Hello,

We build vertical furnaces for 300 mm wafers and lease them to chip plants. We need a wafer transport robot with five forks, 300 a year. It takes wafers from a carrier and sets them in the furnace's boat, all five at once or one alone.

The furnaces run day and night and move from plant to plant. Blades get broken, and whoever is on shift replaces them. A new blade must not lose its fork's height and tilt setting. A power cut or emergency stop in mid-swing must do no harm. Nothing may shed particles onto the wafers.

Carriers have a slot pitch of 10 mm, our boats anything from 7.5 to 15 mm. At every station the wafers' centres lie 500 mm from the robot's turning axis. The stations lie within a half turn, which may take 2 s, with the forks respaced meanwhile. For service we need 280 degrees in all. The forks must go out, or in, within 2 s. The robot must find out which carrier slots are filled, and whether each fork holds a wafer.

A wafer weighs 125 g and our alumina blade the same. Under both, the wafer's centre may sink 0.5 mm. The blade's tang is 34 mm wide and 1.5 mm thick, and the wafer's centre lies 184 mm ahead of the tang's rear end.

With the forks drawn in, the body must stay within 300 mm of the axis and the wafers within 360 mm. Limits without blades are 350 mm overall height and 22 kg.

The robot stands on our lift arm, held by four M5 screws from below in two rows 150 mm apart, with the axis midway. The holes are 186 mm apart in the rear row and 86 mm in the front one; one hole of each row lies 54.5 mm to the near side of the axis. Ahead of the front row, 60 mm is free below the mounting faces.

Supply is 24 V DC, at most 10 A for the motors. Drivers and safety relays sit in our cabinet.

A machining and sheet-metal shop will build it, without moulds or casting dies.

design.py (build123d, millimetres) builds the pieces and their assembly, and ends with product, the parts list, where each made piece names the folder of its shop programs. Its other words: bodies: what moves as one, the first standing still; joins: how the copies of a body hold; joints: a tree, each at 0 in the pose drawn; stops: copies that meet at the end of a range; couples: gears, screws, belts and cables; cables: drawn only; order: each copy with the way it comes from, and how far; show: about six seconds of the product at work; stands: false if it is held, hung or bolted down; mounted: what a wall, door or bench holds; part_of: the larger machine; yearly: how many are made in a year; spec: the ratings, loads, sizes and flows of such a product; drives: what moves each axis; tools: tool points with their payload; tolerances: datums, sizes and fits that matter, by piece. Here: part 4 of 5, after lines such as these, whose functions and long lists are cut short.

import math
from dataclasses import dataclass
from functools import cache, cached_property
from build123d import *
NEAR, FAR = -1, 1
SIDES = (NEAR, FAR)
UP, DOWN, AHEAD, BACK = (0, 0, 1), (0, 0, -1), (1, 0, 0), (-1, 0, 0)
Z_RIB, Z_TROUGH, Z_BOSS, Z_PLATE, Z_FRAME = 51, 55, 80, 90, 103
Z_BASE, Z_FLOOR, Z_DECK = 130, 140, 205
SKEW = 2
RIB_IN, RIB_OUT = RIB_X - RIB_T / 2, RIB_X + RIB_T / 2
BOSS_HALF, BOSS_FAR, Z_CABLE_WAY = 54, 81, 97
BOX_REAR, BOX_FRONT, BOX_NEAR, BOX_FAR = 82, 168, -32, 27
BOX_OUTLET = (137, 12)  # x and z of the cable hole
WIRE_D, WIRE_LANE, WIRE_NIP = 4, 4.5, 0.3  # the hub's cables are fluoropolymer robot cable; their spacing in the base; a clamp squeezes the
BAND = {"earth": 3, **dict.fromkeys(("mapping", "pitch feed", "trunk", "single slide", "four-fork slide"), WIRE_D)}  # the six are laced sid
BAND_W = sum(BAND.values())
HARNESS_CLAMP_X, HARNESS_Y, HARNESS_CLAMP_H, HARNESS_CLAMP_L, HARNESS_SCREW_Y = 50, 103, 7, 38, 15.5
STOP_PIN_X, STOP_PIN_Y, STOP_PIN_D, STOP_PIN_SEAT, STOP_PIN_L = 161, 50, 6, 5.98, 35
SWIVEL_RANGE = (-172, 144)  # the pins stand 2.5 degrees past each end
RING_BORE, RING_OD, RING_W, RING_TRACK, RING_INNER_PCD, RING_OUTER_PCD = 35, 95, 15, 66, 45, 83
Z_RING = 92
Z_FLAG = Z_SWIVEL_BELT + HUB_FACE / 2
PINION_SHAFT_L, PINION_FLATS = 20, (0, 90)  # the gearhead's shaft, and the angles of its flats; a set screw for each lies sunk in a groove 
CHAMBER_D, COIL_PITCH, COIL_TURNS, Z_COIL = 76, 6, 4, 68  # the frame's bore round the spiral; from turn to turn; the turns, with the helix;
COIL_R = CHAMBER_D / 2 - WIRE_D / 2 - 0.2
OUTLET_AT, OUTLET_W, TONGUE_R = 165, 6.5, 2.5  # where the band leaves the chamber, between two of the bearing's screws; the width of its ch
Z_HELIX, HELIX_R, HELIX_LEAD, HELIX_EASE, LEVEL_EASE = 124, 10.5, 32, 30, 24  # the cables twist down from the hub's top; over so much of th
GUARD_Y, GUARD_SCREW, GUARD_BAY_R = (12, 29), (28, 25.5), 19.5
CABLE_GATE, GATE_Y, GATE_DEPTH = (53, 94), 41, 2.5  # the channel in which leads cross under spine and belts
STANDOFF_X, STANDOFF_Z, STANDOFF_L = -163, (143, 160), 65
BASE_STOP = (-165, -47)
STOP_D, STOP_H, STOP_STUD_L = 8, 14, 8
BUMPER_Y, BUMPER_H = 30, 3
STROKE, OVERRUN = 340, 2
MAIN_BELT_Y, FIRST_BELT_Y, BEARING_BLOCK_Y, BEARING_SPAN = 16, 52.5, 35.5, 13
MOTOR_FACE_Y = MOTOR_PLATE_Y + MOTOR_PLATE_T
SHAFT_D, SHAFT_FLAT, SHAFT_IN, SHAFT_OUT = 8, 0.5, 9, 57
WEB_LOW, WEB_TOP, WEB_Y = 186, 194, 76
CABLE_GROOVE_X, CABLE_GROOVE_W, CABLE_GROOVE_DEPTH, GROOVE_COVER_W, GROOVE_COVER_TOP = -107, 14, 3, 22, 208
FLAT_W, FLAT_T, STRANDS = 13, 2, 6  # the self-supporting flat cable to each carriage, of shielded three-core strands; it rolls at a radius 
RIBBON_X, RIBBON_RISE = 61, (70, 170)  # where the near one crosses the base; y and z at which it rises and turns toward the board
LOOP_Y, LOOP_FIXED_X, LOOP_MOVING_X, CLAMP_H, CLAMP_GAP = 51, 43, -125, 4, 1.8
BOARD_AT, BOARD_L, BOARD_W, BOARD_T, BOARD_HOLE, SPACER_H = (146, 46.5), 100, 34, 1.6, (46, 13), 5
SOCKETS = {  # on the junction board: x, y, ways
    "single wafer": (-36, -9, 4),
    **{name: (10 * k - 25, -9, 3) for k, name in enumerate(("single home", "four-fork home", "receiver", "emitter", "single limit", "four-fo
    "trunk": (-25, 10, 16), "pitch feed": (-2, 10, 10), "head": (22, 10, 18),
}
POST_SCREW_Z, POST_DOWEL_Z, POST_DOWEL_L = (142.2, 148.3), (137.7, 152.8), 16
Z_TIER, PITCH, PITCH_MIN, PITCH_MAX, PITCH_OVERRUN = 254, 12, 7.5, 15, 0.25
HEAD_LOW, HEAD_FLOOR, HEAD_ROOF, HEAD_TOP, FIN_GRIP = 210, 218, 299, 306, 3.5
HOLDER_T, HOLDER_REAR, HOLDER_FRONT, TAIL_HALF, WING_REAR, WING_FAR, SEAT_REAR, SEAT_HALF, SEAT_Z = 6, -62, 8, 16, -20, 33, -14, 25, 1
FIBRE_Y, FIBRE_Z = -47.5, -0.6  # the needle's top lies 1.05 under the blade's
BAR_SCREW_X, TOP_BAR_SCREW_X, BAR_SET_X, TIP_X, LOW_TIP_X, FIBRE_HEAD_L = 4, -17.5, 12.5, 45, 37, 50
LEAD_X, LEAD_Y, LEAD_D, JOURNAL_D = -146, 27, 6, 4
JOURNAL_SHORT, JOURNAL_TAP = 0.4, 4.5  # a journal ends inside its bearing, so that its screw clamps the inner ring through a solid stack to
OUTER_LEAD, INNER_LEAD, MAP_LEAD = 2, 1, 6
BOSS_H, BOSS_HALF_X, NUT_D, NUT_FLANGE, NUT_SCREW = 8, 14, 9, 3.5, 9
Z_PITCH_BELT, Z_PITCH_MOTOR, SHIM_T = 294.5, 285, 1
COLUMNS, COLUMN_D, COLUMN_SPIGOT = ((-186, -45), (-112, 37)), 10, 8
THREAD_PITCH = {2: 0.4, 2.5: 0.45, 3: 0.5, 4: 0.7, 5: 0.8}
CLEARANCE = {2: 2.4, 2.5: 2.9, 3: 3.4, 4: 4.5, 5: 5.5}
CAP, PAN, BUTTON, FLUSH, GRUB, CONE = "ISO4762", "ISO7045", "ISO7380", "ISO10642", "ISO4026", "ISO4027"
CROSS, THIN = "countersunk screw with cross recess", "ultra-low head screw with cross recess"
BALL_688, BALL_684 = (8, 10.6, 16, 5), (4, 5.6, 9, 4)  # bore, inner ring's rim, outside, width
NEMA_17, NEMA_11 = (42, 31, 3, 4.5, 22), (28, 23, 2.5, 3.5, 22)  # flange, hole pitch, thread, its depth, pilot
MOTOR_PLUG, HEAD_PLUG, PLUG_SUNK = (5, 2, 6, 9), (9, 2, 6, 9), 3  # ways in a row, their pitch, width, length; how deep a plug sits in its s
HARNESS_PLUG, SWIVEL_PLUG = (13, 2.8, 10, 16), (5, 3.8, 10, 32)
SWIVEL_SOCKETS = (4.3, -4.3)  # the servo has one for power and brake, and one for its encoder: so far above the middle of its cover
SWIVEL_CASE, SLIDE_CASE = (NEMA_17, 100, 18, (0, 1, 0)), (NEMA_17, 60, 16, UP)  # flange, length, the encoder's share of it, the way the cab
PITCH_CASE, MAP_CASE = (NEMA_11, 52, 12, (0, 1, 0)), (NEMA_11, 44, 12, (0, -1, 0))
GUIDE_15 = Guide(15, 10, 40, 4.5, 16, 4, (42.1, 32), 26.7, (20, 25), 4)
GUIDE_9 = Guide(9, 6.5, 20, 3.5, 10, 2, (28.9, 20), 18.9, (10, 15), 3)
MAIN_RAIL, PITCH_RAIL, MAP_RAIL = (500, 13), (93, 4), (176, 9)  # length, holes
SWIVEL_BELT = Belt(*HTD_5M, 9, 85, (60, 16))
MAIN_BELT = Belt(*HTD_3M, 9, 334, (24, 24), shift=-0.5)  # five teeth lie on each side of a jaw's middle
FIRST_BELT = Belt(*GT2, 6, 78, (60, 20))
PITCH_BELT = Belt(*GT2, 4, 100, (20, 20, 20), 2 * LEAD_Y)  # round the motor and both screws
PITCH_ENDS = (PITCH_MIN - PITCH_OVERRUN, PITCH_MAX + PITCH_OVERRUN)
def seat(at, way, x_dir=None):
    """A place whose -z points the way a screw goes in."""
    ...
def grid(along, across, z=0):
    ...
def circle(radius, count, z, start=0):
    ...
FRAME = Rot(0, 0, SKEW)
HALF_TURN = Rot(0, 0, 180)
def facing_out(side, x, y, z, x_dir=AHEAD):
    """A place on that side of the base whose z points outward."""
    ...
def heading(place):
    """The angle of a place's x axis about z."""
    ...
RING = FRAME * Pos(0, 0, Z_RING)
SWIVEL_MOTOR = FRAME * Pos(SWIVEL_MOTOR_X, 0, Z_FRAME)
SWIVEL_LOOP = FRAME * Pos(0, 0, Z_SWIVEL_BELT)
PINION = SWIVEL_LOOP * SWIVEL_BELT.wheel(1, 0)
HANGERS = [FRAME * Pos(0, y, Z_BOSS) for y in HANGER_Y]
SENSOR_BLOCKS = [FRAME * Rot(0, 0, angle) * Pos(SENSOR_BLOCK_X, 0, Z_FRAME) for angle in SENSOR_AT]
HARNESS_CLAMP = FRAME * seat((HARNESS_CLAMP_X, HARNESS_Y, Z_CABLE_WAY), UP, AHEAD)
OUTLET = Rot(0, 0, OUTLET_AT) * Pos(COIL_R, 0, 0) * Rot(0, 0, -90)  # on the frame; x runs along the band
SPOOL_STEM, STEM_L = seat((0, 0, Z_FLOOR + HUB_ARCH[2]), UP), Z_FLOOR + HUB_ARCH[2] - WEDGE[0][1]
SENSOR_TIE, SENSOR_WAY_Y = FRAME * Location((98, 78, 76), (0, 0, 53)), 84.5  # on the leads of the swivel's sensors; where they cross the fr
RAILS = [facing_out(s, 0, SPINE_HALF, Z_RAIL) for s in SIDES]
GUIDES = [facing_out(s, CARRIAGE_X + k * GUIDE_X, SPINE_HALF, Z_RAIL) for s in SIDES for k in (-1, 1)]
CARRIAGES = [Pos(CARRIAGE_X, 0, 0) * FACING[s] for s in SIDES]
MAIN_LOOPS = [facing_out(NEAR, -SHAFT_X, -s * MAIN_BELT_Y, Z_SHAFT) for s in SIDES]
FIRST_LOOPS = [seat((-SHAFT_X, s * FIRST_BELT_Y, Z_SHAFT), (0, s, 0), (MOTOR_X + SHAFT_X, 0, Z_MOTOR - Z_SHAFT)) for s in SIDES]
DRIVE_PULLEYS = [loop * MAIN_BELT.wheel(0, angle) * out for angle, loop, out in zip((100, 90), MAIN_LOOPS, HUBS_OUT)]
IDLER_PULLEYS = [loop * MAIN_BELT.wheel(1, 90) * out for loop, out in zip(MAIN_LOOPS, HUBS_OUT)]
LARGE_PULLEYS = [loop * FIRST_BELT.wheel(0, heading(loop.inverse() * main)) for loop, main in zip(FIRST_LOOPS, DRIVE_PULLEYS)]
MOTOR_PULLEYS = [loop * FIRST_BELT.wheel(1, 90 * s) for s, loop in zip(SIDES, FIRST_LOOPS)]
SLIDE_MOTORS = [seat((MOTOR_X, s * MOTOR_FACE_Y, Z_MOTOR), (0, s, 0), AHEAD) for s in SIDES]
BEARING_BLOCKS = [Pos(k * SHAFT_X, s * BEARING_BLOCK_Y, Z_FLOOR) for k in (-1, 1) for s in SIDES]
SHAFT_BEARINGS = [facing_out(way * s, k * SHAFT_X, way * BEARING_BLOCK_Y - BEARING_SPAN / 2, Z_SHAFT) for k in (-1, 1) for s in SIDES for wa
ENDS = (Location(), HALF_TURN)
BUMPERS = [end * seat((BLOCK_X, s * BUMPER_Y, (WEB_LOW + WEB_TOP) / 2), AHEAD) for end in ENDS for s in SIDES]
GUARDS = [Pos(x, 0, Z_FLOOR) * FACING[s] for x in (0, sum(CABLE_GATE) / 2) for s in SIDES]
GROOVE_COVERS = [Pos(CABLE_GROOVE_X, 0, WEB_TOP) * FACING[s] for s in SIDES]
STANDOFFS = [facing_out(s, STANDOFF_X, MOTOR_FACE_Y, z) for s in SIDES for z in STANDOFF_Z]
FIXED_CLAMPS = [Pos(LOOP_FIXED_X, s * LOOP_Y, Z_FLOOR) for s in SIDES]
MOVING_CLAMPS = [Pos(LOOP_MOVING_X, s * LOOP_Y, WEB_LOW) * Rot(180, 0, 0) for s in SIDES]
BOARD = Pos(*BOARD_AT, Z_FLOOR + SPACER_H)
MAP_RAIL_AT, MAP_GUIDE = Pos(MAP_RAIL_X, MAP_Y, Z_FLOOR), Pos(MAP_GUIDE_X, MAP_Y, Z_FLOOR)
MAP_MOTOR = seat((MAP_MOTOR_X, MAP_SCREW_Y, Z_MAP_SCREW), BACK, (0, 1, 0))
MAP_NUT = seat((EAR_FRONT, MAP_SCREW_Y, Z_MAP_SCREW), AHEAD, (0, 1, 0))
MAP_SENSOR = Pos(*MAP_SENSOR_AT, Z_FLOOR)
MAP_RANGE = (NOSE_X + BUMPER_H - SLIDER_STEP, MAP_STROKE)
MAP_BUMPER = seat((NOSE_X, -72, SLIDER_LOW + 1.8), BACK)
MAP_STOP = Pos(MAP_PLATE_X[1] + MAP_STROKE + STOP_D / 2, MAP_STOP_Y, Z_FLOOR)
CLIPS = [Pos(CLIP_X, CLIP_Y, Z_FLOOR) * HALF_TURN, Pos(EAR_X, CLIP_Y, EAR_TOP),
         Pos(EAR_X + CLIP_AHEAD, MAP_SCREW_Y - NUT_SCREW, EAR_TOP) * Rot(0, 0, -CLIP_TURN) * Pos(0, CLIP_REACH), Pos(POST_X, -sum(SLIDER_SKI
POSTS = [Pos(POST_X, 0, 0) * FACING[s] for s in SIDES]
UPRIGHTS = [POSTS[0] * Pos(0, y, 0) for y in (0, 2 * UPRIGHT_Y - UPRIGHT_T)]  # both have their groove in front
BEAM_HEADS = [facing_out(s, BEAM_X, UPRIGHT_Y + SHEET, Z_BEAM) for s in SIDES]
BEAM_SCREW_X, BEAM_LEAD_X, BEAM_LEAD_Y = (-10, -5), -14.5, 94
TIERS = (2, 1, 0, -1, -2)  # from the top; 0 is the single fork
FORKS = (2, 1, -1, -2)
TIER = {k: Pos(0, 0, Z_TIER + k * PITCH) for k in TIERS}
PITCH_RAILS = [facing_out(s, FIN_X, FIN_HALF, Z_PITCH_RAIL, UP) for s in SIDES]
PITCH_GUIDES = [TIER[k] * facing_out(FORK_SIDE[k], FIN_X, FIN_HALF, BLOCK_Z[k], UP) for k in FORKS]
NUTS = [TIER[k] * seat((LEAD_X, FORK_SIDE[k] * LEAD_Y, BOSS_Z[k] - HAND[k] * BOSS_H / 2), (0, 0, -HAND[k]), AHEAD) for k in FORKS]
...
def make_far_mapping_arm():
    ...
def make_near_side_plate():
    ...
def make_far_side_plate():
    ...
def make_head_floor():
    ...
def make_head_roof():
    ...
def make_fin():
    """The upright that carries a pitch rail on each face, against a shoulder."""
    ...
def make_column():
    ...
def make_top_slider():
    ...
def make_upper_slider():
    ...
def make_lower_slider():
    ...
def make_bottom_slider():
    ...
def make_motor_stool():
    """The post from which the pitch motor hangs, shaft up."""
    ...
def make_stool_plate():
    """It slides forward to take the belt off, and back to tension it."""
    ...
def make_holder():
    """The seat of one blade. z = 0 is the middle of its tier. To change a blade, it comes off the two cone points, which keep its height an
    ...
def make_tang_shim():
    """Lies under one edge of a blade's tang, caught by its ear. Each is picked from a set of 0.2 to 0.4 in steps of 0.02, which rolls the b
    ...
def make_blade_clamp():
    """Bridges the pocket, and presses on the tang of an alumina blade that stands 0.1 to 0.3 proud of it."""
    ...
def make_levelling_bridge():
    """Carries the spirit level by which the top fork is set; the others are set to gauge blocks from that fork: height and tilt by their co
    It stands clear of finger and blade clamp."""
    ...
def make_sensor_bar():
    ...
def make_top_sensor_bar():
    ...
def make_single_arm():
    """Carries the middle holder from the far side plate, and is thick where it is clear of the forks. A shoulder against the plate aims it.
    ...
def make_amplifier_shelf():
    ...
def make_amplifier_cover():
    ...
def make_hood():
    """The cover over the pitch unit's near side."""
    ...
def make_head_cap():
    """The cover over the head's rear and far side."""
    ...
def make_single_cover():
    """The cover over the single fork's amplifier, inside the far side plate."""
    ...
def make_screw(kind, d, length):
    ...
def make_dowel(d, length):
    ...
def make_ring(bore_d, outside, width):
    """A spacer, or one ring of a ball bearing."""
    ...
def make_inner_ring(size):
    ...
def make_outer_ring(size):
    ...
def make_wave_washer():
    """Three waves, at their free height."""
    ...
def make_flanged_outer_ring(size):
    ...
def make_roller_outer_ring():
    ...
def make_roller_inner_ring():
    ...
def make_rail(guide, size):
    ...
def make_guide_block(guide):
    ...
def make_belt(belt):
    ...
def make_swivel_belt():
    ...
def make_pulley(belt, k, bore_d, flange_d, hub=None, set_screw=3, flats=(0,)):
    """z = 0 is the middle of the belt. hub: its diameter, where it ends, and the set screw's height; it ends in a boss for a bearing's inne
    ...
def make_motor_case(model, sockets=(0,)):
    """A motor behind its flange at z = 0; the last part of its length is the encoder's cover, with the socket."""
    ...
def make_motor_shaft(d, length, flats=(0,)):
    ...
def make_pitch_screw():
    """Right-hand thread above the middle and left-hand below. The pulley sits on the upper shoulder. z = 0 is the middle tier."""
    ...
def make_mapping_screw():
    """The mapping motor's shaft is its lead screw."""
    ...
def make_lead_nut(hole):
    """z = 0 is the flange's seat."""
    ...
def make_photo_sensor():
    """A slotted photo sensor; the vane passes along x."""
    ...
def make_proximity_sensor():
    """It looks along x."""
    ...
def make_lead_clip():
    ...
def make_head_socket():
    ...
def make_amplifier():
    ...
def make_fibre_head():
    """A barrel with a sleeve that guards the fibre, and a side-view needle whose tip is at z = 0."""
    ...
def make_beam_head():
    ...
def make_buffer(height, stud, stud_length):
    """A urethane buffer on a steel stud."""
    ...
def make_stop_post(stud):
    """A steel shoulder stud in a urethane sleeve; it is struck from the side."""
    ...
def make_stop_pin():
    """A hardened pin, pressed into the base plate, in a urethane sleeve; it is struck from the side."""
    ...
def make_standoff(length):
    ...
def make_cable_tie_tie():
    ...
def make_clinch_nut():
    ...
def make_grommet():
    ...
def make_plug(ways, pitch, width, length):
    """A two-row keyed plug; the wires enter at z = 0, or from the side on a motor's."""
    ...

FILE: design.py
def fitted(name):
    screws = SCREWS[name]
    return [place * make_screw(screws.kind, screws.d, screws.length) for place in screws.seats]


if __name__ == "__main__":
    trough_hanger = make_trough_hanger()
    sensor_block = make_sensor_block()
    end_block = make_end_block()
    deck_panel = make_deck_panel()
    lead_guard = make_lead_guard()
    groove_cover = make_groove_cover()
    bearing_block = make_bearing_block()
    drive_shaft = make_drive_shaft()
    idler_shaft = make_idler_shaft()
    carriage = make_carriage()
    belt_block = make_belt_block()
    belt_jaw = make_belt_jaw()
    cable_clamp = make_cable_clamp()
    mapping_post = make_mapping_post()
    mapping_upright = make_mapping_upright()
    column = make_column()
    holder = make_holder()
    blade_clamp = make_blade_clamp()
    tang_shim = make_tang_shim()
    sensor_bar = make_sensor_bar()
    stop_pin = make_dowel(STOP_PIN_D, STOP_PIN_L)
    dowel = make_dowel(4, 10)
    small_dowel = make_dowel(3, 10)
    post_dowel = make_dowel(3, POST_DOWEL_L)
    clinch_nut = make_clinch_nut()
    small_buffer = make_stop_post(4)
    bumper = make_buffer(BUMPER_H, 3, 5)
    main_rail = make_rail(GUIDE_15, MAIN_RAIL)
    main_guide = make_guide_block(GUIDE_15)
    inner_ring = make_inner_ring(BALL_688)
    outer_ring = make_flanged_outer_ring(BALL_688)
    main_pulley = make_pulley(MAIN_BELT, 0, SHAFT_D, 26, (16, 13, 9.5))
    large_pulley = make_pulley(FIRST_BELT, 0, SHAFT_D, 0, (16, 10.5, 7.25))
    motor_pulley = make_pulley(FIRST_BELT, 1, 5, 16, (12, 10.5, 7.25))
    main_belt = make_belt(MAIN_BELT)
    first_belt = make_belt(FIRST_BELT)
    slide_motor = make_motor_case(SLIDE_CASE)
    slide_motor_shaft = make_motor_shaft(5, 24)
    standoff = make_standoff(STANDOFF_L)
    board_spacer = make_ring(3.2, 6, SPACER_H)
    photo_sensor = make_photo_sensor()
    beam_head = make_beam_head()
    pitch_rail = make_rail(GUIDE_9, PITCH_RAIL)
    pitch_guide = make_guide_block(GUIDE_9)
    lead_nut = make_lead_nut(3)
    pitch_screw = make_pitch_screw()
    small_inner_ring = make_inner_ring(BALL_684)
    shim = make_ring(JOURNAL_D + 0.1, 5.5, SHIM_T)
    small_outer_ring = make_outer_ring(BALL_684)
    wave_washer = make_wave_washer()
    screw_pulley = make_pulley(PITCH_BELT, 1, JOURNAL_D, 15)
    amplifier = make_amplifier()
    fibre_head = make_fibre_head()
    harness_plug = make_plug(*HARNESS_PLUG)
    swivel_plug = make_plug(*SWIVEL_PLUG)
    motor_plug = make_plug(*MOTOR_PLUG)
    lead_clip = make_lead_clip()
    assembly = Compound(children=[
        FRAME * make_frame_plate(),  # Frame plate-1
        FRAME * make_rear_rib(),  # Rear rib-1
        FRAME * make_front_rib(),  # Front rib-1
        FRAME * make_trough(),  # Trough-1
        FRAME * make_motor_box(),  # Motor box-1
        FRAME * make_motor_box_back(),  # Motor box back-1
        FRAME * make_harness_bracket(),  # Harness bracket-1
        FRAME * make_near_belt_cover(),  # Near belt cover-1
        FRAME * make_far_belt_cover(),  # Far belt cover-1
        FRAME * make_rear_belt_cover(),  # Rear belt cover-1
        *[place * trough_hanger for place in HANGERS],  # Trough hanger
        *[place * sensor_block for place in SENSOR_BLOCKS],  # Sensor block
        SWIVEL_MOTOR * make_motor_mount(),  # Motor mount-1
        Pos(0, 0, Z_FLAG) * make_flag_ring(),  # Flag ring-1
        Location() * make_hub(),  # Hub-1
        Location() * make_hub_bush(),  # Hub bush-1
        Location() * make_harness_spool(),  # Harness spool-1
        Location() * make_base_plate(),  # Base plate-1
        Location() * make_spine(),  # Spine-1
        Location() * make_nose_cover(),  # Nose cover-1
        Location() * make_near_upper_cover(),  # Near upper cover-1
        Location() * make_far_upper_cover(),  # Far upper cover-1
        Location() * make_near_lower_cover(),  # Near lower cover-1
        Location() * make_far_lower_cover(),  # Far lower cover-1
        Location() * make_near_motor_cover(),  # Near motor cover-1
        Location() * make_far_motor_cover(),  # Far motor cover-1
        Location() * make_near_lead_cover(),  # Near lead cover-1
        Location() * make_far_lead_cover(),  # Far lead cover-1
        Location() * make_near_motor_plate(),  # Near motor plate-1
        Location() * make_far_motor_plate(),  # Far motor plate-1
        Location() * make_mapping_slider(),  # Mapping slider-1
        Location() * make_mapping_bracket(),  # Mapping bracket-1
        Location() * make_near_mapping_arm(),  # Near mapping arm-1
        Location() * make_far_mapping_arm(),  # Far mapping arm-1
        Location() * make_near_side_plate(),  # Near side plate-1
        Location() * make_far_side_plate(),  # Far side plate-1
        Location() * make_head_floor(),  # Head floor-1
        Location() * make_head_roof(),  # Head roof-1
        Location() * make_fin(),  # Fin-1
        Location() * make_amplifier_shelf(),  # Amplifier shelf-1
        Location() * make_amplifier_cover(),  # Amplifier cover-1
        Location() * make_hood(),  # Hood-1
        Location() * make_head_cap(),  # Head cap-1
        Location() * make_single_cover(),  # Single cover-1
        HALF_TURN * make_tail_cover(),  # Tail cover-1
        *[place * end_block for place in ENDS],  # End block
        *[place * deck_panel for place in ENDS],  # Deck panel
        *[place * lead_guard for place in GUARDS],  # Lead guard
        *[place * groove_cover for place in GROOVE_COVERS],  # Groove cover
        *[place * bearing_block for place in BEARING_BLOCKS],  # Bearing block
        *[place * drive_shaft for place in DRIVE_PULLEYS],  # Drive shaft
        *[place * idler_shaft for place in IDLER_PULLEYS],  # Idler shaft
        *[place * carriage for place in CARRIAGES],  # Carriage
        *[place * belt_block for place in CARRIAGES],  # Belt block
        *[place * belt_jaw for place in CARRIAGES],  # Belt jaw
        *[place * cable_clamp for place in FIXED_CLAMPS + MOVING_CLAMPS],  # Cable clamp
        *[place * mapping_post for place in POSTS],  # Mapping post
        *[place * mapping_upright for place in UPRIGHTS],  # Mapping upright
        *[place * column for place in [Pos(*at, HEAD_FLOOR) for at in COLUMNS]],  # Column
        *[place * holder for place in TIER.values()],  # Holder
        *[place * blade_clamp for place in [tier * Pos(0, 0, SEAT_Z) for tier in TIER.values()]],  # Blade clamp
        *[place * tang_shim for place in TANG_SHIMS],  # Tang shim
        *[place * sensor_bar for place in [TIER[k] for k in TIERS[1:]]],  # Sensor bar
        BOARD * make_junction_board(),  # Junction board-1
        POSTS[0] * make_cross_bar(),  # Cross bar-1
        HARNESS_CLAMP * make_harness_clamp(),  # Harness clamp-1
        Location() * make_slide_dog(),  # Slide dog-1
        Location() * make_motor_stool(),  # Motor stool-1
        Location() * make_stool_plate(),  # Stool plate-1
        TIER[2] * make_top_slider(),  # Top slider-1
        TIER[1] * make_upper_slider(),  # Upper slider-1
        TIER[-1] * make_lower_slider(),  # Lower slider-1
        TIER[-2] * make_bottom_slider(),  # Bottom slider-1
        TIER[2] * make_levelling_bridge(),  # Levelling bridge-1
        TIER[2] * make_top_sensor_bar(),  # Top sensor bar-1
        TIER[0] * make_single_arm(),  # Single arm-1
        RING * make_roller_outer_ring(),  # Roller bearing outer ring-1
        Pos(0, 0, Z_RING) * make_roller_inner_ring(),  # Roller bearing inner ring-1
        SWIVEL_MOTOR * make_motor_case(SWIVEL_CASE, SWIVEL_SOCKETS),  # Swivel motor-1
        SWIVEL_MOTOR * Rot(0, 0, heading(FRAME.inverse() * PINION)) * make_motor_shaft(8, PINION_SHAFT_L, PINION_FLATS),  # Swivel motor shaft-1
        PINION * make_pulley(SWIVEL_BELT, 1, 8, 30, set_screw=4, flats=PINION_FLATS),  # Swivel pinion-1
        SWIVEL_LOOP * make_swivel_belt(),  # Swivel belt-1
        *[place * stop_pin for place in [FRAME * Pos(STOP_PIN_X, s * STOP_PIN_Y, Z_PLATE) for s in SIDES]],  # Stop pin
        *[place * dowel for place in DOWELS],  # Dowel
        *[place * small_dowel for place in SMALL_DOWELS],  # Small dowel
        *[place * Pos(0, 0, -POST_DOWEL_L) * post_dowel for place in POST_DOWELS],  # Post dowel
        *[place * clinch_nut for place in CLINCH_NUTS],  # Clinch nut
        FRAME * facing_out(FAR, BOX_OUTLET[0], BOX_FAR, BOX_OUTLET[1]) * make_grommet(),  # Grommet-1
        seat((*BASE_STOP, Z_BASE), UP) * make_stop_pin(),  # Swivel buffer-1
        MAP_STOP * small_buffer,  # Mapping buffer-1
        PITCH_STOP * small_buffer,  # Pitch buffer-1
        *[place * bumper for place in [*BUMPERS, MAP_BUMPER, HEAD_BUMPER, PITCH_BUMPER]],  # Bumper
        *[place * main_rail for place in RAILS],  # Main rail
        *[place * main_guide for place in GUIDES],  # Main guide
        *[place * inner_ring for place in SHAFT_BEARINGS],  # Shaft bearing inner ring
        *[place * outer_ring for place in SHAFT_BEARINGS],  # Shaft bearing outer ring
        *[place * main_pulley for place in DRIVE_PULLEYS + IDLER_PULLEYS],  # Main pulley
        *[place * large_pulley for place in LARGE_PULLEYS],  # Large pulley
        *[place * motor_pulley for place in MOTOR_PULLEYS],  # Motor pulley
        *[place * main_belt for place in MAIN_LOOPS],  # Main belt
        *[place * first_belt for place in FIRST_LOOPS],  # First belt
        *[place * slide_motor for place in SLIDE_MOTORS],  # Slide motor
        *[place * slide_motor_shaft for place in [p * Pos(0, 0, FIRST_BELT_Y - MOTOR_FACE_Y) for p in MOTOR_PULLEYS]],  # Slide motor shaft
        *[place * standoff for place in STANDOFFS],  # Standoff
        SPOOL_STEM * make_standoff(STEM_L),  # Spool stem-1
        SENSOR_TIE * make_cable_tie_tie(),  # Cable tie-1
        *[place * board_spacer for place in [BOARD * Pos(x, y, -SPACER_H) for x, y, _ in BOARD_HOLES]],  # Board spacer
        *[place * photo_sensor for place in PHOTO_SENSORS],  # Photo sensor
        MAP_RAIL_AT * make_rail(GUIDE_9, MAP_RAIL),  # Mapping rail-1
        MAP_GUIDE * make_guide_block(GUIDE_9),  # Mapping guide-1
        MAP_MOTOR * make_motor_case(MAP_CASE),  # Mapping motor-1
        MAP_MOTOR * make_mapping_screw(),  # Mapping lead screw-1
        MAP_NUT * make_lead_nut(CLEARANCE[3]),  # Mapping nut-1
        MAP_SENSOR * make_proximity_sensor(),  # Mapping sensor-1
        *[place * lead_clip for place in CLIPS],  # Lead clip
        *[place * beam_head for place in BEAM_HEADS],  # Beam head
        *[place * pitch_rail for place in PITCH_RAILS],  # Pitch rail
        *[place * pitch_guide for place in PITCH_GUIDES],  # Pitch guide
        LEAD_PULLEYS[0] * Pos(0, 0, Z_TIER - Z_PITCH_BELT) * pitch_screw,  # Outer pitch screw-1
        LEAD_PULLEYS[1] * Pos(0, 0, Z_TIER - Z_PITCH_BELT) * pitch_screw,  # Inner pitch screw-1
        *[place * lead_nut for place in (NUTS[0], NUTS[3])],  # Outer nut
        *[place * lead_nut for place in NUTS[1:3]],  # Inner nut
        *[place * small_inner_ring for place in LEAD_BEARINGS],  # Screw bearing inner ring
        *[place * small_outer_ring for place in LEAD_BEARINGS],  # Screw bearing outer ring
        *[place * screw_pulley for place in LEAD_PULLEYS],  # Screw pulley
        *[place * shim for place in SHIMS],  # Screw spacer
        *[place * wave_washer for place in WAVE_WASHERS],  # Wave washer
        PITCH_PULLEY * make_pulley(PITCH_BELT, 0, 5, 15),  # Pitch motor pulley-1
        PITCH_LOOP * make_belt(PITCH_BELT),  # Pitch belt-1
        PITCH_MOTOR * make_motor_case(PITCH_CASE),  # Pitch motor-1
        PITCH_PULLEY * Pos(0, 0, Z_PITCH_MOTOR - Z_PITCH_BELT) * make_motor_shaft(5, 13),  # Pitch motor shaft-1
        *[place * amplifier for place in [*AMPLIFIERS, SINGLE_AMPLIFIER]],  # Amplifier
        *[place * fibre_head for place in [TIER[k] * seat((LOW_TIP_X if k == -2 else TIP_X, FIBRE_Y, FIBRE_Z), BACK) for k in TIERS]],  # Fibre head
        *[place * harness_plug for place in HARNESS_PLUGS],  # Harness plug
        *[place * swivel_plug for place in SWIVEL_PLUGS],  # Swivel plug

        *[place * motor_plug for place in MOTOR_PLUGS],  # Motor plug
        HEAD_SOCKET * make_head_socket(),  # Head socket-1
        HEAD_SOCKET * SOCKET_PLUG * make_plug(*HEAD_PLUG),  # Head plug-1
        *fitted("Rib screw"),  # Rib screw
        *fitted("Ring screw"),  # Ring screw
        *fitted("Hub screw"),  # Hub screw
        *fitted("Flag screw"),  # Flag screw
        *fitted("Gearhead screw"),  # Gearhead screw
        *fitted("Mount screw"),  # Mount screw
        *fitted("Pinion set screw"),  # Pinion set screw
        *fitted("Sensor block screw"),  # Sensor block screw
        *fitted("Sensor screw"),  # Sensor screw
        *fitted("Belt cover screw"),  # Belt cover screw
        *fitted("Belt cover lap screw"),  # Belt cover lap screw
        *fitted("Rear cover screw"),  # Rear cover screw
        *fitted("Harness clamp screw"),  # Harness clamp screw
        *fitted("Spool screw"),  # Spool screw
        *fitted("Hanger screw"),  # Hanger screw
        *fitted("Trough screw"),  # Trough screw
        *fitted("Box screw"),  # Box screw
        *fitted("Harness bracket screw"),  # Harness bracket screw
        *fitted("Base screw"),  # Base screw
        *fitted("Spine screw"),  # Spine screw
        *fitted("Rail screw"),  # Rail screw
        *fitted("End block screw"),  # End block screw
        *fitted("End cover screw"),  # End cover screw
        *fitted("Deck screw"),  # Deck screw
        *fitted("Bearing block screw"),  # Bearing block screw
        *fitted("Main pulley set screw"),  # Main pulley set screw
        *fitted("Large pulley set screw"),  # Large pulley set screw
        *fitted("Motor pulley set screw"),  # Motor pulley set screw
        *fitted("Slide motor screw"),  # Slide motor screw
        *fitted("Motor plate screw"),  # Motor plate screw
        *fitted("Carriage screw"),  # Carriage screw
        *fitted("Jaw screw"),  # Jaw screw
        *fitted("Side plate screw"),  # Side plate screw
        *fitted("Cable clamp screw"),  # Cable clamp screw
        *fitted("Groove cover screw"),  # Groove cover screw
        *fitted("Dog screw"),  # Dog screw
        *fitted("Guard screw"),  # Guard screw
        *fitted("Board screw"),  # Board screw
        *fitted("Earth screw"),  # Earth screw
        *fitted("Flange screw"),  # Flange screw
        *fitted("Side cover screw"),  # Side cover screw
        *fitted("Housing screw"),  # Housing screw
        *fitted("Housing foot screw"),  # Housing foot screw
        *fitted("Mapping rail screw"),  # Mapping rail screw
        *fitted("Mapping slider screw"),  # Mapping slider screw
        *fitted("Mapping bracket screw"),  # Mapping bracket screw
        *fitted("Mapping motor screw"),  # Mapping motor screw
        *fitted("Nut screw"),  # Nut screw
        *fitted("Mapping nut screw"),  # Mapping nut screw
        *fitted("Mapping sensor screw"),  # Mapping sensor screw
        *fitted("Clip screw"),  # Clip screw
        *fitted("Post screw"),  # Post screw
        *fitted("Cross bar screw"),  # Cross bar screw
        *fitted("Upright screw"),  # Upright screw
        *fitted("Mapping arm screw"),  # Mapping arm screw
        *fitted("Beam head screw"),  # Beam head screw
        *fitted("Head screw"),  # Head screw
        *fitted("Fin screw"),  # Fin screw
        *fitted("Column screw"),  # Column screw
        *fitted("Journal screw"),  # Journal screw
        *fitted("Pitch rail screw"),  # Pitch rail screw
        *fitted("Slider screw"),  # Slider screw
        *fitted("Pitch pulley set screw"),  # Pitch pulley set screw
        *fitted("Pitch motor screw"),  # Pitch motor screw
        *fitted("Stool screw"),  # Stool screw
        *fitted("Stool plate screw"),  # Stool plate screw
        *fitted("Head socket screw"),  # Head socket screw
        *fitted("Holder screw"),  # Holder screw
        *fitted("Levelling screw"),  # Levelling screw
        *fitted("Bridge screw"),  # Bridge screw
        *fitted("Blade screw"),  # Blade screw
        *fitted("Sensor bar screw"),  # Sensor bar screw
        *fitted("Fibre set screw"),  # Fibre set screw
        *fitted("Single arm screw"),  # Single arm screw
        *fitted("Amplifier screw"),  # Amplifier screw
        *fitted("Single amplifier screw"),  # Single amplifier screw
        *fitted("Amplifier cover screw"),  # Amplifier cover screw
        *fitted("Hood screw"),  # Hood screw
        *fitted("Head cap screw"),  # Head cap screw
        *fitted("Head side screw"),  # Head side screw
        *fitted("Single cover screw"),  # Single cover screw
    ])


# ---------------------------------------------------------------- product

def copies(name, *numbers):
    return [f"{name}-{n}" for n in numbers or (1,)]


def ones(*names):
    return [f"{name}-1" for name in names]


def screws_of(*names, part=0, of=1):
    """The copies of some sets of screws, or the given one of so many equal shares of each."""
    return [f"{name}-{n + 1}" for name in names for count in [len(SCREWS[name].seats) // of] for n in range(part * count, (part + 1) * count)]


def sensor(n):
    """A photo sensor with its two screws."""
    return copies("Photo sensor", n) + copies("Sensor screw", 2 * n - 1, 2 * n)


def made(material, finish, *names):
    return {name: {"folder": name.lower().replace(" ", "_"), "material": material, "finish": finish} for name in names}


def bought(name, material, finish, grams, **more):
    return {"bought": name, "material": material, "finish": finish, "grams": grams, **more}


def tapped_in(d, depth, points, way=DOWN, male=False):
    return [{"male": male, "d": d, "pitch": THREAD_PITCH[d], "from": list(p), "to": list(Vector(p) + Vector(way) * depth)} for p in points]


def motor(name, size, grams):
    return bought(name, "laminated steel", "black paint", grams, threads=tapped_in(size[2], size[3], grid(size[1], size[1])))


def guide_block(name, guide, grams):
    return bought(name, "bearing steel", "ground steel", grams, threads=tapped_in(3, guide.deep, grid(*guide.holes, guide.top)))


def pulley(name, grams, bore_d, rim, z, d=3, flats=(0,)):
    holes = [hole for angle in flats for hole in tapped_in(d, rim - bore_d / 2, circle(rim, 1, z, angle), Vector(BACK).rotate(Axis.Z, angle))]
    return bought(f"timing pulley {name}, bore {bore_d}, with set screw thread", "aluminium 6061", "aluminium", grams, threads=holes)


def belt(form, size, grams):
    name = f"timing belt round-tooth {size.pitch} mm ({form}), {size.width} wide, endless, {size.teeth * size.pitch} long, {size.teeth} teeth"
    return bought(name, "rubber", "black rubber", grams, flexible=True)


def buffer(height, stud, stud_length):
    return bought(f"urethane stop buffer {STOP_D} x {height} on an M{stud} stud", "polyurethane rubber", "light grey rubber", 2, threads=tapped_in(stud, stud_length, [(0, 0, 0)], male=True))


def stop_post(stud):
    name = f"stopper pin {STOP_D} x {STOP_H}, steel 8.8 with a 6.5 mm shoulder in a urethane sleeve, M{stud} stud"
    return bought(name, "steel", "light grey rubber", 5, threads=tapped_in(stud, STOP_STUD_L, [(0, 0, 0)], male=True))


def standoff_of(length, grams):
    return bought(f"hexagon standoff M3 x {length}, male and female", STAINLESS, "stainless steel", grams, threads=tapped_in(3, 6, [(0, 0, 0)], male=True) + tapped_in(3, 8, [(0, 0, length)]))


def cross_head(screws):
    start = 0.62 * screws.d * (screws.kind == CROSS)
    return bought(f"{screws.kind}, M{screws.d} x {screws.length}, A2", STAINLESS, "stainless steel", round(0.0055 * screws.d ** 2 * (screws.length + screws.d), 1),
                  threads=tapped_in(screws.d, screws.length - start, [(0, 0, -start)], male=True))


ALLOY, STAINLESS = "aluminium 6061-T6", "stainless steel 304"
ROLLER_BEARING = "bolted crossed roller bearing 35 x 95 x 15, static 22.3 kN, sealed"
JOURNAL_THREADS = [t for z, way in ((HEAD_FLOOR - BALL_684[3] + JOURNAL_SHORT, UP), (HEAD_ROOF + BALL_684[3] - JOURNAL_SHORT, DOWN)) for t in tapped_in(2.5, JOURNAL_TAP, [(0, 0, z - Z_TIER)], way)]
SHAFT_BEARING = "flanged ball bearing F688ZZ, 8 x 16 x 5"
SWIVEL_UNIT = "brushless servo gearmotor 42 mm, 24 V 70 W 0.13 N m, with encoder, spring brake 0.08 N m and 25:1 planetary gearbox, 2.7 N m at its output, backlash 3 arcmin"
SLIDE_UNIT = "closed-loop stepper motor NEMA 17, 24 V 1.7 A 0.44 N m, with encoder"
PITCH_UNIT = "closed-loop stepper motor NEMA 11, 24 V 0.67 A 0.09 N m, with encoder"
MAP_UNIT = f"closed-loop lead screw stepper motor NEMA 11, 24 V 0.67 A 0.06 N m, screw 6 x {MAP_LEAD}, with encoder and nut"
OUTER_UNIT, INNER_UNIT = (f"right- and left-hand lead screw 6 x {lead}, with two flanged nuts, ends machined to order" for lead in (OUTER_LEAD, INNER_LEAD))
MAIN_UNIT = f"profile rail and carriage miniature 15, standard, {MAIN_RAIL[0]} long, 4.61 kN, black chromed"
PITCH_GUIDE_UNIT, MAP_GUIDE_UNIT = (f"profile rail and carriage miniature 9, standard, {rail[0]} long, 1.86 kN" for rail in (PITCH_RAIL, MAP_RAIL))
NUT_THREADS = tapped_in(3, NUT_FLANGE, [(k * NUT_SCREW, 0, 0) for k in (-1, 1)])

PIECES = {
    **made(ALLOY, "anodised aluminium", "Frame plate", "Rear rib", "Front rib", "Trough hanger", "Motor mount", "Sensor block", "Base plate", "Harness clamp",
           "Near motor plate", "Far motor plate", "Bearing block", "Carriage", "Belt block", "Belt jaw", "Cable clamp", "Mapping slider", "Mapping bracket", "Cross bar",
           "Mapping post", "Mapping upright", "Near side plate", "Far side plate", "Head floor", "Head roof", "Fin", "Column",
           "Motor stool", "Levelling bridge", "Sensor bar", "Top sensor bar", "Slide dog"),
    **made(ALLOY, "black anodised aluminium", "Spine", "End block"),
    **made("aluminium 5052-H32", "anodised aluminium", "Deck panel", "Blade clamp", "Amplifier shelf", "Stool plate"),
    **made(STAINLESS, "polished stainless steel", "Trough", "Motor box", "Motor box back", "Harness bracket", "Near belt cover", "Far belt cover", "Rear belt cover", "Flag ring",
           "Nose cover", "Tail cover", "Near upper cover", "Far upper cover", "Near lower cover", "Far lower cover", "Lead guard", "Groove cover", "Near motor cover",
           "Far motor cover", "Near lead cover", "Far lead cover", "Near mapping arm", "Far mapping arm", "Amplifier cover", "Hood", "Head cap", "Single cover"),
    **made("stainless steel 303", "stainless steel", "Hub", "Drive shaft", "Idler shaft",
           "Top slider", "Upper slider", "Lower slider", "Bottom slider", "Holder", "Single arm"),  # the forks' parts are of steel for its stiffness
    **made(STAINLESS, "stainless steel", "Tang shim"),
    **made("acetal (POM)", "white plastic", "Harness spool", "Hub bush"),
    **made("FR4", "green plastic", "Junction board"),
    "Roller bearing outer ring": bought(ROLLER_BEARING, "bearing steel", "ground steel", 370),
    "Roller bearing inner ring": bought(ROLLER_BEARING, "bearing steel", "ground steel", 290, threads=tapped_in(4, RING_W, circle(RING_INNER_PCD / 2, 8, RING_W))),
    "Swivel motor": motor(SWIVEL_UNIT, NEMA_17, 780),
    "Swivel motor shaft": bought(SWIVEL_UNIT, "steel", "ground steel", 12),
    "Slide motor": motor(SLIDE_UNIT, NEMA_17, 460),
    "Slide motor shaft": bought(SLIDE_UNIT, "steel", "ground steel", 5),
    "Pitch motor": motor(PITCH_UNIT, NEMA_11, 180),
    "Pitch motor shaft": bought(PITCH_UNIT, "steel", "ground steel", 4),
    "Mapping motor": motor(MAP_UNIT, NEMA_11, 150),
    "Mapping lead screw": bought(MAP_UNIT, STAINLESS, "rolled steel", 35),
    "Mapping nut": bought(MAP_UNIT, "bronze", "brass", 8),
    "Outer pitch screw": bought(OUTER_UNIT, STAINLESS, "rolled steel", 18, threads=JOURNAL_THREADS),
    "Outer nut": bought(OUTER_UNIT, "bronze", "brass", 8, threads=NUT_THREADS),
    "Inner pitch screw": bought(INNER_UNIT, STAINLESS, "rolled steel", 18, threads=JOURNAL_THREADS),
    "Inner nut": bought(INNER_UNIT, "bronze", "brass", 8, threads=NUT_THREADS),
    "Main rail": bought(MAIN_UNIT, "bearing steel", "blackened steel", 530),
    "Main guide": guide_block(MAIN_UNIT, GUIDE_15, 59),
    "Pitch rail": bought(PITCH_GUIDE_UNIT, "bearing steel", "ground steel", 35),
    "Pitch guide": guide_block(PITCH_GUIDE_UNIT, GUIDE_9, 16),
    "Mapping rail": bought(MAP_GUIDE_UNIT, "bearing steel", "ground steel", 67),
    "Mapping guide": guide_block(MAP_GUIDE_UNIT, GUIDE_9, 16),
    "Shaft bearing inner ring": bought(SHAFT_BEARING, "bearing steel", "ground steel", 1.4),
    "Shaft bearing outer ring": bought(SHAFT_BEARING, "bearing steel", "ground steel", 3.2),
    "Screw bearing inner ring": {"bought": "BEARING 684"},
    "Screw bearing outer ring": {"bought": "BEARING 684"},
    "Swivel pinion": pulley("HTD 5M zero-backlash, 16 teeth, flanged, hubless", 14, 8, 10, 0, 4, PINION_FLATS),
    "Main pulley": pulley("HTD 3M, 24 teeth, flanged", 14, SHAFT_D, 8, 9.5),
    "Large pulley": pulley("GT2, 60 teeth", 23, SHAFT_D, 8, 7.25),
    "Motor pulley": pulley("GT2, 20 teeth, flanged", 5, 5, 6, 7.25),
    "Screw pulley": pulley("GT2, 20 teeth, flanged, hubless", 2, JOURNAL_D, 5.5, 0),
    "Pitch motor pulley": pulley("GT2, 20 teeth, flanged, hubless", 2, 5, 5.5, 0),
    "Swivel belt": belt("HTD 5M", SWIVEL_BELT, 14),
    "Main belt": belt("HTD 3M", MAIN_BELT, 20),
    "First belt": belt("GT2", FIRST_BELT, 1.2),
    "Pitch belt": belt("GT2", PITCH_BELT, 1),
    "Mapping sensor": bought("flat inductive proximity sensor 20 x 8 x 5, 2.5 mm on all metals, 24 V 15 mA, NPN, with lead", "PBT plastic", "dark grey plastic", 2),
    "Photo sensor": bought("slotted photo sensor, 5 mm gap, 24 V 15 mA, NPN, with lead", "PBT plastic", "black plastic", 3),
    "Amplifier": bought("fibre-optic sensor amplifier, 24 V 30 mA, NPN", "polycarbonate plastic", "dark grey plastic", 25),
    "Fibre head": bought("reflective side-view fibre head, barrel 3, needle 1.5, bend radius 2", STAINLESS, "stainless steel", 1),
    "Beam head": bought("flat through-beam laser sensor head, 24 V 20 mA (one emitter, one receiver)", "zinc", "nickel", 4, threads=tapped_in(2, 4, [(x, 0, 0) for x in BEAM_SCREW_X], UP)),
    "Harness plug": bought("keyed crimp plug, 26 ways, 3 A a contact", "PBT plastic", "black plastic", 7),
    "Swivel plug": bought("keyed crimp plug, 10 ways, 5 A a contact", "nylon plastic", "white plastic", 6),
    "Motor plug": bought("keyed right-angle crimp plug with latch, 10 ways, 3 A a contact", "PBT plastic", "white plastic", 1),
    "Head plug": bought("keyed plug for flat cable, with latch, 18 ways, 3 A a contact", "PBT plastic", "white plastic", 1),
    "Head socket": bought("keyed crimp socket with mounting ears, 18 ways, 3 A a contact", "PBT plastic", "white plastic", 3),
    "Lead clip": bought("cable clip for two 2 mm leads, for an M3 screw", "nylon plastic", "white plastic", 0.2),
    "Grommet": bought("rubber grommet for a 16 mm hole, 16 x 12, 1 mm panel", "rubber", "black rubber", 1, flexible=True),
    "Cable tie": bought("cable tie 2.5 x 100, nylon, 80 N", "pa66", "blue plastic", 0.3, flexible=True),
    "Swivel buffer": bought(f"stopper pin to press in, hardened steel {STOP_PIN_D} m6, in a urethane sleeve {STOP_D} x {STOP_H}", "hardened steel", "light grey rubber", 6),
    "Mapping buffer": stop_post(4),
    "Pitch buffer": stop_post(4),
    "Bumper": buffer(BUMPER_H, 3, 5),
    "Standoff": standoff_of(STANDOFF_L, 13),
    "Spool stem": standoff_of(STEM_L, 9),
    "Board spacer": bought(f"spacer sleeve 3.2 x 6 x {SPACER_H}", "nylon plastic", "white plastic", 0.2),
    "Screw spacer": bought(f"bearing spacer ring {JOURNAL_D} x 5.5 x {SHIM_T}", STAINLESS, "stainless steel", 0.1),
    "Wave washer": bought("wave spring washer for bearing 684, 8.8 x 7 x 0.15, free height 0.85, 10 N at 0.6", "stainless spring steel", "stainless steel", 0.03, flexible=True),
    "Clinch nut": {"bought": "CLINCH M3"},  # of the hardened kind for stainless sheet
    "Stop pin": bought(f"hardened dowel pin ISO 8734 {STOP_PIN_D} m6 x {STOP_PIN_L}", "hardened steel", "ground steel", 8),
    "Dowel": {"bought": "ISO2338 4x10"},
    "Small dowel": {"bought": "ISO2338 3x10"},
    "Post dowel": {"bought": f"ISO2338 3x{POST_DOWEL_L}"},
    "Levelling screw": bought("cone-point set screw ISO 4027, M3 x 10, with locking patch", STAINLESS, "stainless steel", 0.4, threads=tapped_in(3, 8.8, [(0, 0, 0)], male=True)),
    **{name: {"bought": f"{s.kind} M{s.d}x{s.length}", "finish": "blackened steel" if name == "Rail screw" else "stainless steel"} for name, s in SCREWS.items() if s.kind not in (CONE, CROSS, THIN)},
    **{name: cross_head(s) for name, s in SCREWS.items() if s.kind in (CROSS, THIN)},
}

SLIDES = ("four-fork", "single")  # near, far
HANDS = ("Near", "Far")
SLIDERS = dict(zip(FORKS, ("Top", "Upper", "Lower", "Bottom")))
FORK_NUT = dict(zip(FORKS, ("Outer nut-1", "Inner nut-1", "Inner nut-2", "Outer nut-2")))


def tier_parts(k):
    """A holder with its blade clamp, its wafer sensor and its shims."""
    n = TIERS.index(k)
    bar = "Top sensor bar-1" if k == 2 else f"Sensor bar-{n}"
    return [f"Holder-{n + 1}", f"Blade clamp-{n + 1}", bar, f"Fibre head-{n + 1}", *copies("Tang shim", 2 * n + 1, 2 * n + 2),
            *screws_of("Holder screw", "Levelling screw", "Blade screw", "Sensor bar screw", "Fibre set screw", part=n, of=5)]


def carriage_parts(i):
    return [*(f"{name}-{i + 1}" for name in ("Carriage", "Belt block", "Belt jaw", "Groove cover")), *copies("Main guide", 2 * i + 1, 2 * i + 2), f"Cable clamp-{i + 3}", f"{HANDS[i]} side plate-1",
            *screws_of("Carriage screw", "Jaw screw", "Side plate screw", "Groove cover screw", part=i, of=2), *screws_of("Cable clamp screw", part=i + 2, of=4)]


def shaft_parts(n):
    """Shafts 0 and 1 drive the main belts; 2 and 3 are their idlers."""
    own = [f"Drive shaft-{n + 1}", f"Large pulley-{n + 1}", f"Large pulley set screw-{n + 1}"] if n < 2 else [f"Idler shaft-{n - 1}"]
    return [*own, f"Main pulley-{n + 1}", f"Main pulley set screw-{n + 1}", *copies("Shaft bearing inner ring", 2 * n + 1, 2 * n + 2)]


BODIES = {
    "frame": ones("Frame plate"),
    "swivel rotor": [*ones("Swivel motor shaft", "Swivel pinion"), *screws_of("Pinion set screw")],
    "base": [*ones("Hub", "Roller bearing inner ring", "Flag ring", "Base plate", "Spine", "Nose cover", "Tail cover", "Junction board", "Mapping rail", "Mapping bracket",
                   "Mapping motor", "Mapping buffer", "Mapping sensor", "Lead clip", "Clip screw", "Swivel buffer", "Hub bush", "Harness spool", "Spool stem", "Spool screw"),
             *(f"{hand} {name}-1" for hand in HANDS for name in ("upper cover", "lower cover", "motor cover", "lead cover", "motor plate")),
             *(c for name in ("End block", "Deck panel", "Main rail", "Main belt", "First belt", "Slide motor", "Cable clamp") for c in copies(name, 1, 2)),
             *(c for name in ("Lead guard", "Bearing block", "Standoff", "Board spacer") for c in copies(name, 1, 2, 3, 4)),
             *copies("Bumper", 1, 2, 3, 4, 5), *copies("Clinch nut", 5, 6, 7, 8), *copies("Motor plug", 2, 3, 4),
             *copies("Dowel", 1, 2, 3), *copies("Shaft bearing outer ring", *range(1, 9)), *(c for n in range(4, 8) for c in sensor(n)), *screws_of("Cable clamp screw", of=2),
             *screws_of("Hub screw", "Flag screw", "Base screw", "Spine screw", "Rail screw", "End block screw", "End cover screw", "Deck screw", "Bearing block screw",
                        "Slide motor screw", "Motor plate screw", "Board screw", "Earth screw", "Guard screw", "Flange screw", "Side cover screw", "Housing screw", "Housing foot screw",
                        "Mapping rail screw", "Mapping bracket screw", "Mapping motor screw", "Mapping sensor screw")],
    **{f"{slide} rotor": [f"{name}-{i + 1}" for name in ("Slide motor shaft", "Motor pulley", "Motor pulley set screw")] for i, slide in enumerate(SLIDES)},
    **{f"{slide} {shaft}": shaft_parts(i + 2 * k) for k, shaft in enumerate(("drive shaft", "idler")) for i, slide in enumerate(SLIDES)},
    "four-fork carriage": [*carriage_parts(0), *ones("Head floor", "Head roof", "Fin", "Motor stool", "Stool plate", "Pitch motor", "Pitch belt", "Pitch buffer", "Head socket", "Head plug",
                                                     "Amplifier shelf", "Amplifier cover", "Hood", "Head cap"),
                           *copies("Column", 1, 2), *copies("Pitch rail", 1, 2), *copies("Amplifier", 1, 2, 3, 4), *copies("Screw bearing outer ring", 1, 2, 3, 4), *sensor(8), *sensor(9),
                           *copies("Bumper", 6, 7), *copies("Small dowel", 1, 2), *copies("Wave washer", 1, 2), "Motor plug-5",
                           *screws_of("Head screw", "Fin screw", "Column screw", "Pitch rail screw", "Pitch motor screw", "Stool screw", "Stool plate screw", "Head socket screw",
                                      "Amplifier screw", "Amplifier cover screw", "Hood screw", "Head cap screw", "Head side screw")],
    "single carriage": [*carriage_parts(1), *ones("Single arm", "Single cover", "Slide dog"), "Amplifier-5", *tier_parts(0),
                        *screws_of("Single arm screw", "Single amplifier screw", "Single cover screw", "Dog screw")],
    **{f"{SLIDERS[k].lower()} fork": [f"{SLIDERS[k]} slider-1", f"Pitch guide-{n + 1}", FORK_NUT[k], *tier_parts(k), *screws_of("Slider screw", part=n, of=4),
                                      *screws_of("Nut screw", part=n, of=4), *(["Levelling bridge-1", *screws_of("Bridge screw")] if k == 2 else [])] for n, k in enumerate(FORKS)},
    **{f"{name.lower()} screw": [f"{name} pitch screw-1", f"Screw pulley-{i + 1}", f"Pitch pulley set screw-{i + 1}", *copies("Screw spacer", i + 1, i + 3),
                                 *(c for part in ("Screw bearing inner ring", "Journal screw") for c in copies(part, 2 * i + 1, 2 * i + 2))] for i, name in enumerate(("Outer", "Inner"))},
    "pitch rotor": [*ones("Pitch motor shaft", "Pitch motor pulley"), "Pitch pulley set screw-3"],
    "mapper": [*ones("Mapping guide", "Mapping slider", "Mapping nut", "Cross bar", "Near mapping arm", "Far mapping arm"), *copies("Lead clip", 2, 3, 4), *copies("Clip screw", 2, 3, 4),
               *(c for name in ("Mapping post", "Post dowel", "Mapping upright", "Beam head") for c in copies(name, 1, 2)),
               *screws_of("Mapping slider screw", "Mapping nut screw", "Post screw", "Cross bar screw", "Upright screw", "Mapping arm screw", "Beam head screw")],
    "mapping rotor": ones("Mapping lead screw"),
}

JOINS = [
    ["Motor box back-1", "Motor box-1", "weld"], ["Grommet-1", "Motor box back-1", "snap"],
    *([f"Stop pin-{n}", "Frame plate-1", "press"] for n in (1, 2)),
    ["Dowel-1", "Hub-1", "press"], *([f"Dowel-{n}", "Spine-1", "press"] for n in (2, 3)),
    ["Swivel buffer-1", "Base plate-1", "press"], ["Hub bush-1", "Hub-1", "press"], *([f"Small dowel-{n}", "Fin-1", "press"] for n in (1, 2)),
    *([shim, f"Holder-{n + 1}", "rests"] for n in range(len(TIERS)) for shim in copies("Tang shim", 2 * n + 1, 2 * n + 2)),  # until the user's blade is clamped on them
    *([f"Post dowel-{n}", piece, "press"] for n in (1, 2) for piece in ones("Mapping slider", "Mapping post")),
    *([f"Clinch nut-{n + 1}", f"{HANDS[n // 2 % 2]} {('belt', 'upper')[n // 4]} cover-1", "press"] for n in range(8)),
    *([f"Shaft bearing outer ring-{n + 1}", f"Bearing block-{n // 2 + 1}", "press"] for n in range(8)),
    *([f"Screw bearing outer ring-{n}", "Head floor-1", "press"] for n in (1, 3)),
]


def joint(name, kind, on, moves, place, axis, span=None, **more):
    return {"name": name, "type": kind, "on": on, "moves": moves, "at": list(place.position), "axis": list(axis), **({"range": list(span)} if span else {}), **more}


def spindle(body, on, place, axis):
    return joint(body, "hinge", on, body, place, axis)


ACROSS = (0, 1, 0)
SLIDE_RANGE = (-OVERRUN, STROKE + OVERRUN)
FORK_JOINT = {k: "pitch" if k == 2 else f"{SLIDERS[k].lower()} fork" for k in FORKS}
PITCH_RANGE = {k: sorted(k * (p - PITCH) for p in PITCH_ENDS) for k in FORKS}
# The four forks go out only with the single one. It goes out alone only while their wafer sensors are clear, since its side plate would meet their wafers.
JOINTS = [
    joint("swivel", "hinge", "frame", "base", RING, UP, SWIVEL_RANGE),
    spindle("swivel rotor", "frame", SWIVEL_MOTOR, UP),
    joint("single slide", "slide", "base", "single carriage", GUIDES[2], AHEAD, SLIDE_RANGE),
    joint("four-fork slide", "slide", "base", "four-fork carriage", GUIDES[0], AHEAD, SLIDE_RANGE, after={"single slide": STROKE + OVERRUN}),  # else its bumper pushes the single fork along
    *(spindle(f"{slide} {name}", "base", places[i], ACROSS) for name, places in (("drive shaft", DRIVE_PULLEYS), ("idler", IDLER_PULLEYS), ("rotor", MOTOR_PULLEYS)) for i, slide in enumerate(SLIDES)),
    *(joint(FORK_JOINT[k], "slide", "four-fork carriage", f"{SLIDERS[k].lower()} fork", guide, UP, PITCH_RANGE[k]) for k, guide in zip(FORKS, PITCH_GUIDES)),
    spindle("outer screw", "four-fork carriage", LEAD_PULLEYS[0], UP),
    spindle("inner screw", "four-fork carriage", LEAD_PULLEYS[1], UP),
    spindle("pitch rotor", "four-fork carriage", PITCH_PULLEY, UP),
    joint("mapping", "slide", "base", "mapper", MAP_GUIDE, AHEAD, MAP_RANGE),
    spindle("mapping rotor", "base", MAP_MOTOR, AHEAD),
]
STOPS = [
    *({"joint": f"{slide} slide", "at": at, "between": [f"Carriage-{i + 1}", f"Bumper-{n}"]} for i, slide in enumerate(SLIDES) for at, n in zip(SLIDE_RANGE, (4 - i, i + 1))),
    {"joint": "single slide", "at": -OVERRUN, "between": ["Slide dog-1", "Bumper-6"]},
    *({"joint": "mapping", "at": at, "between": ["Mapping slider-1", stop]} for at, stop in zip(MAP_RANGE, ("Bumper-5", "Mapping buffer-1"))),
    *({"joint": "pitch", "at": at, "between": ["Top slider-1", stop]} for at, stop in zip(PITCH_RANGE[2], ("Pitch buffer-1", "Bumper-7"))),
]
COUPLES = [
    {"follows": "swivel rotor", "drive": "swivel", "between": ["Swivel pinion-1", "Hub-1"], "belt": "Swivel belt-1"},
    *(c for i, slide in enumerate(SLIDES) for c in (
        {"follows": f"{slide} drive shaft", "drive": f"{slide} slide", "between": [f"Belt jaw-{i + 1}", f"Main pulley-{i + 1}"], "belt": f"Main belt-{i + 1}"},
        {"follows": f"{slide} idler", "drive": f"{slide} drive shaft", "between": [f"Main pulley-{i + 3}", f"Main pulley-{i + 1}"], "belt": f"Main belt-{i + 1}"},
        {"follows": f"{slide} rotor", "drive": f"{slide} drive shaft", "between": [f"Motor pulley-{i + 1}", f"Large pulley-{i + 1}"], "belt": f"First belt-{i + 1}"})),
    {"follows": "outer screw", "drive": "pitch", "ratio": -360 / OUTER_LEAD, "between": ["Outer pitch screw-1", FORK_NUT[2]], "unit": True},
    {"follows": "inner screw", "drive": "outer screw", "between": ["Screw pulley-2", "Screw pulley-1"], "belt": "Pitch belt-1"},
    {"follows": "pitch rotor", "drive": "inner screw", "between": ["Pitch motor pulley-1", "Screw pulley-2"], "belt": "Pitch belt-1"},
    {"follows": FORK_JOINT[-2], "drive": "outer screw", "ratio": OUTER_LEAD / 360, "between": [FORK_NUT[-2], "Outer pitch screw-1"], "unit": True},
    *({"follows": FORK_JOINT[k], "drive": "inner screw", "ratio": -k * INNER_LEAD / 360, "between": [FORK_NUT[k], "Inner pitch screw-1"], "unit": True} for k in (1, -1)),
    {"follows": "mapping rotor", "drive": "mapping", "ratio": -360 / MAP_LEAD, "between": ["Mapping lead screw-1", "Mapping nut-1"], "unit": True},
]
# The swivel's servo turns 3750 rpm at full speed and keeps its torque there. The steppers' ratings hold at low speed
# The swivel turns at full speed only while both slides are home. With 0.56 kg m2, rotor included, it then stops in 50 degrees: 12 in the 50 ms that relay and brake take, 38 on the brake.
#   The plus sensor is dark from 90.5 degrees on and the minus one from -118.5, each 56 before its pin; there the stop circuit drops the brake above 30 degrees a second.
#   Half a degree past each end of the range both are dark, and the brake drops. So the pins get 0.08 J at most, and bear 0.45.
#   The home sensor is dark from 63.5 degrees to the plus pin: after a power-up it tells the way to its edge, and at a limit which end that is.
DRIVES = [
    {"joint": "swivel", "by": ["Swivel motor-1", "Swivel motor shaft-1"], "rated": 7, "peak": 8, "speed": 240, "brake": True},  # the driver's current limit spares the belt
    *({"joint": f"{slide} slide", "by": [f"Slide motor-{i + 1}", f"Slide motor shaft-{i + 1}"], "rated": 40, "peak": 60, "speed": 250, "brake": False} for i, slide in enumerate(SLIDES)),
    {"joint": "pitch", "by": ["Pitch motor-1", "Pitch motor shaft-1"], "rated": 30, "peak": 50, "speed": 12.5, "brake": False},
    {"joint": "mapping", "by": ["Mapping motor-1", "Mapping lead screw-1"], "rated": 20, "peak": 35, "speed": 100, "brake": False},
]


def route(body, d, *corners, on=Location()):
    """The points of a cable that runs from corner to corner on one body and rounds each with a little over three diameters."""
    points = [(on * Pos(c)).position for c in corners]
    ways = [(b - a).normalized() for a, b in zip(points, points[1:])]
    marks = [(points[0], ways[0])]
    for corner, before, after in zip(points[1:], ways, ways[1:]):
        back = 3.1 * d * math.tan(math.radians(before.get_angle(after) / 2))
        marks += [(corner - before * back, before), (corner + after * back, after)]
    marks.append((points[-1], ways[-1]))
    return [[body, list(p), list(way)] for k, (p, way) in enumerate(marks) if k == 0 or (p - marks[k - 1][0]).length > 0.5]


def cable(d, *parts, finish="black rubber"):
    return {"d": d, "finish": finish, "through": [point for part in parts for point in part]}


def in_plug(plug, offset):
    return tuple((FRAME.inverse() * plug * Pos(offset, 0, CRIMP)).position)


def into_motor(n, straight):
    """The last stretch of a cable, into a right-angle plug."""
    return [tuple((MOTOR_PLUGS[n] * Pos(x, 0, PLUG_SUNK)).position) for x in (4 + straight, 4)]


def ramp(x, ease):
    """0 up to x = 0; from there it eases into a slope of 1."""
    return 0 if x < 0 else x * x / (2 * ease) if x < ease else x - ease / 2


def fade(x):
    return math.exp(-max(x, 0) ** 2)


def in_band(name):
    """How far a cable's middle lies from the earth lead's edge of the band."""
    return sum(list(BAND.values())[:list(BAND).index(name)]) + BAND[name] / 2


def coil(name):
    """From the hub's top a cable twists down between spool and bush, levels off at its height in the upright band, and spirals out clockwise to the frame's channel."""
    start, end, ring = 270 + 60 * list(BAND).index(name), OUTLET_AT + SKEW - 360 * COIL_TURNS, WIRE_LANE / math.cos(math.radians(30))
    levels_at = Z_HELIX - (Z_COIL + BAND_W - in_band(name)) - LEVEL_EASE / 2

    def spot(t):  # t: how far the helix would have sunk
        angle = start - 360 * ramp(t, HELIX_EASE) / HELIX_LEAD
        helix, spiral = HELIX_R - (HELIX_R - ring) * fade(2 * t / HELIX_EASE), COIL_R - COIL_PITCH * (angle - end) / 360
        return Vector(circle(spiral - (spiral - helix) * fade((t - levels_at) / (3 * BAND[name])), 1, Z_HELIX - t + ramp(t - levels_at, LEVEL_EASE), angle)[0])

    last = (start - end) * HELIX_LEAD / 360 + HELIX_EASE / 2
    steps = [last * k / round(last / 4) for k in range(round(last / 4) + 1)]
    return [["base" if t < last - 1.6 * HELIX_LEAD else "frame", list(spot(t)), list((spot(t + 0.001) - spot(t)).normalized())] for t in steps]


def harness(name, plug, offset, y, *onward, **more):
    """From a plug over the front rib and through the clamp, along the frame's channel into the clock spring, up the hub and under a belt.
    The spiral has 3.3 turns and 540 mm as drawn. It winds 180 degrees tighter and 205 slacker, by bending alone, at a radius of 15 or more."""
    d, (u, v, z), turns = BAND[name], in_plug(HARNESS_PLUGS[plug], offset), coil(name)
    lane, high, level = HARNESS_Y - BAND_W / 2 + in_band(name), Z_CABLE_WAY - (d - WIRE_NIP) / 2, Z_COIL + BAND_W - in_band(name)
    rise = [(u, v, high - 12 * (v < BOSS_FAR)), (RIB_OUT + 12 + in_band(name) / 2, lane, high)]
    channel = [(OUTLET * Pos(along, 0, level)).position for along in ((lane - OUTLET.position.Y) / Plane(OUTLET).x_dir.Y, 0)]
    a, b, _ = turns[0][1]
    return cable(d, route("frame", d, (u, v, z), *rise, (HARNESS_CLAMP_X - 10, lane, high), *channel, on=FRAME)[:-1], backward(turns),
                 route("base", WIRE_D, (a, b, Z_HELIX), (a, b, Z_SUNK), (a, y, Z_SUNK), *onward)[1:], **more)


def into_socket(name, high):
    x, y, z = (BOARD * Pos(*SOCKETS[name][:2], BOARD_T)).position
    return (x, y, z + high), (x, y, z)


def lane_of(name):
    """The x at which a sensor's lead passes the gate."""
    return CABLE_GATE[1] - 4.5 - 2.5 * list(SOCKETS).index(name)


def over_board(name):
    """Along the gate's channel, and up into a socket."""
    x = lane_of(name)
    top, end = into_socket(name, CABLE_GATE[1] + 4 - x)
    return (x, top[1], Z_GATE), (x, top[1], top[2]), top, end


def rolling(side, across, *onward):
    """The carriage's end of a flat cable's strand: through the clamp, round a flat turn under the web, and up the side plate's groove."""
    x, y, z = CABLE_GROOVE_X + across, side * (LOOP_Y - across), WEB_LOW - CLAMP_GAP / 2
    return route(f"{SLIDES[side > 0]} carriage", FLAT_T, (LOOP_MOVING_X - 10, y, z), (x, y, z), (x, side * GROOVE_Y, z), *onward)


def backward(points):
    return [[body, p, [-c for c in way]] for body, p, way in reversed(points)]


def flat_cable(side, across, on_base, on_carriage):
    start = (LOOP_FIXED_X - 10, side * (LOOP_Y - across), Z_FLOOR + CLAMP_GAP / 2)
    return cable(FLAT_T, backward(route("base", FLAT_T, start, *on_base)), rolling(side, across, *on_carriage), finish="white plastic")


def head_strand(n):
    """Beyond its clamps the near flat cable is slit into its strands, which turn side by side: it has no fold, and lies 2 high under carriage and mapping motor."""
    across = (n - (STRANDS - 1) / 2) * (FLAT_W - FLAT_T) / (STRANDS - 1)
    x, floor, (rise_y, rise_z), (_, (u, v, w)) = RIBBON_X - across, Z_FLOOR + FLAT_T / 2, RIBBON_RISE, into_socket("head", 0)
    gate = [(x, y, z) for y, z in ((across - LOOP_Y, floor), (2 - GATE_Y, floor), (-GUARD_Y[1] - 2, Z_GATE), (GUARD_Y[1] + 2, Z_GATE), (GATE_Y - 2, floor), (rise_y, floor))]
    plug = (HEAD_SOCKET * SOCKET_PLUG * Pos(0, 0, CRIMP)).position + (0, across, 0)
    return flat_cable(NEAR, across, [*gate, (x, rise_y, rise_z + across), (u + across, v, rise_z + across), (u + across, v, w)],
                      [(CABLE_GROOVE_X + across, -GROOVE_Y, plug.Z), (CABLE_GROOVE_X + across, plug.Y, plug.Z), plug])
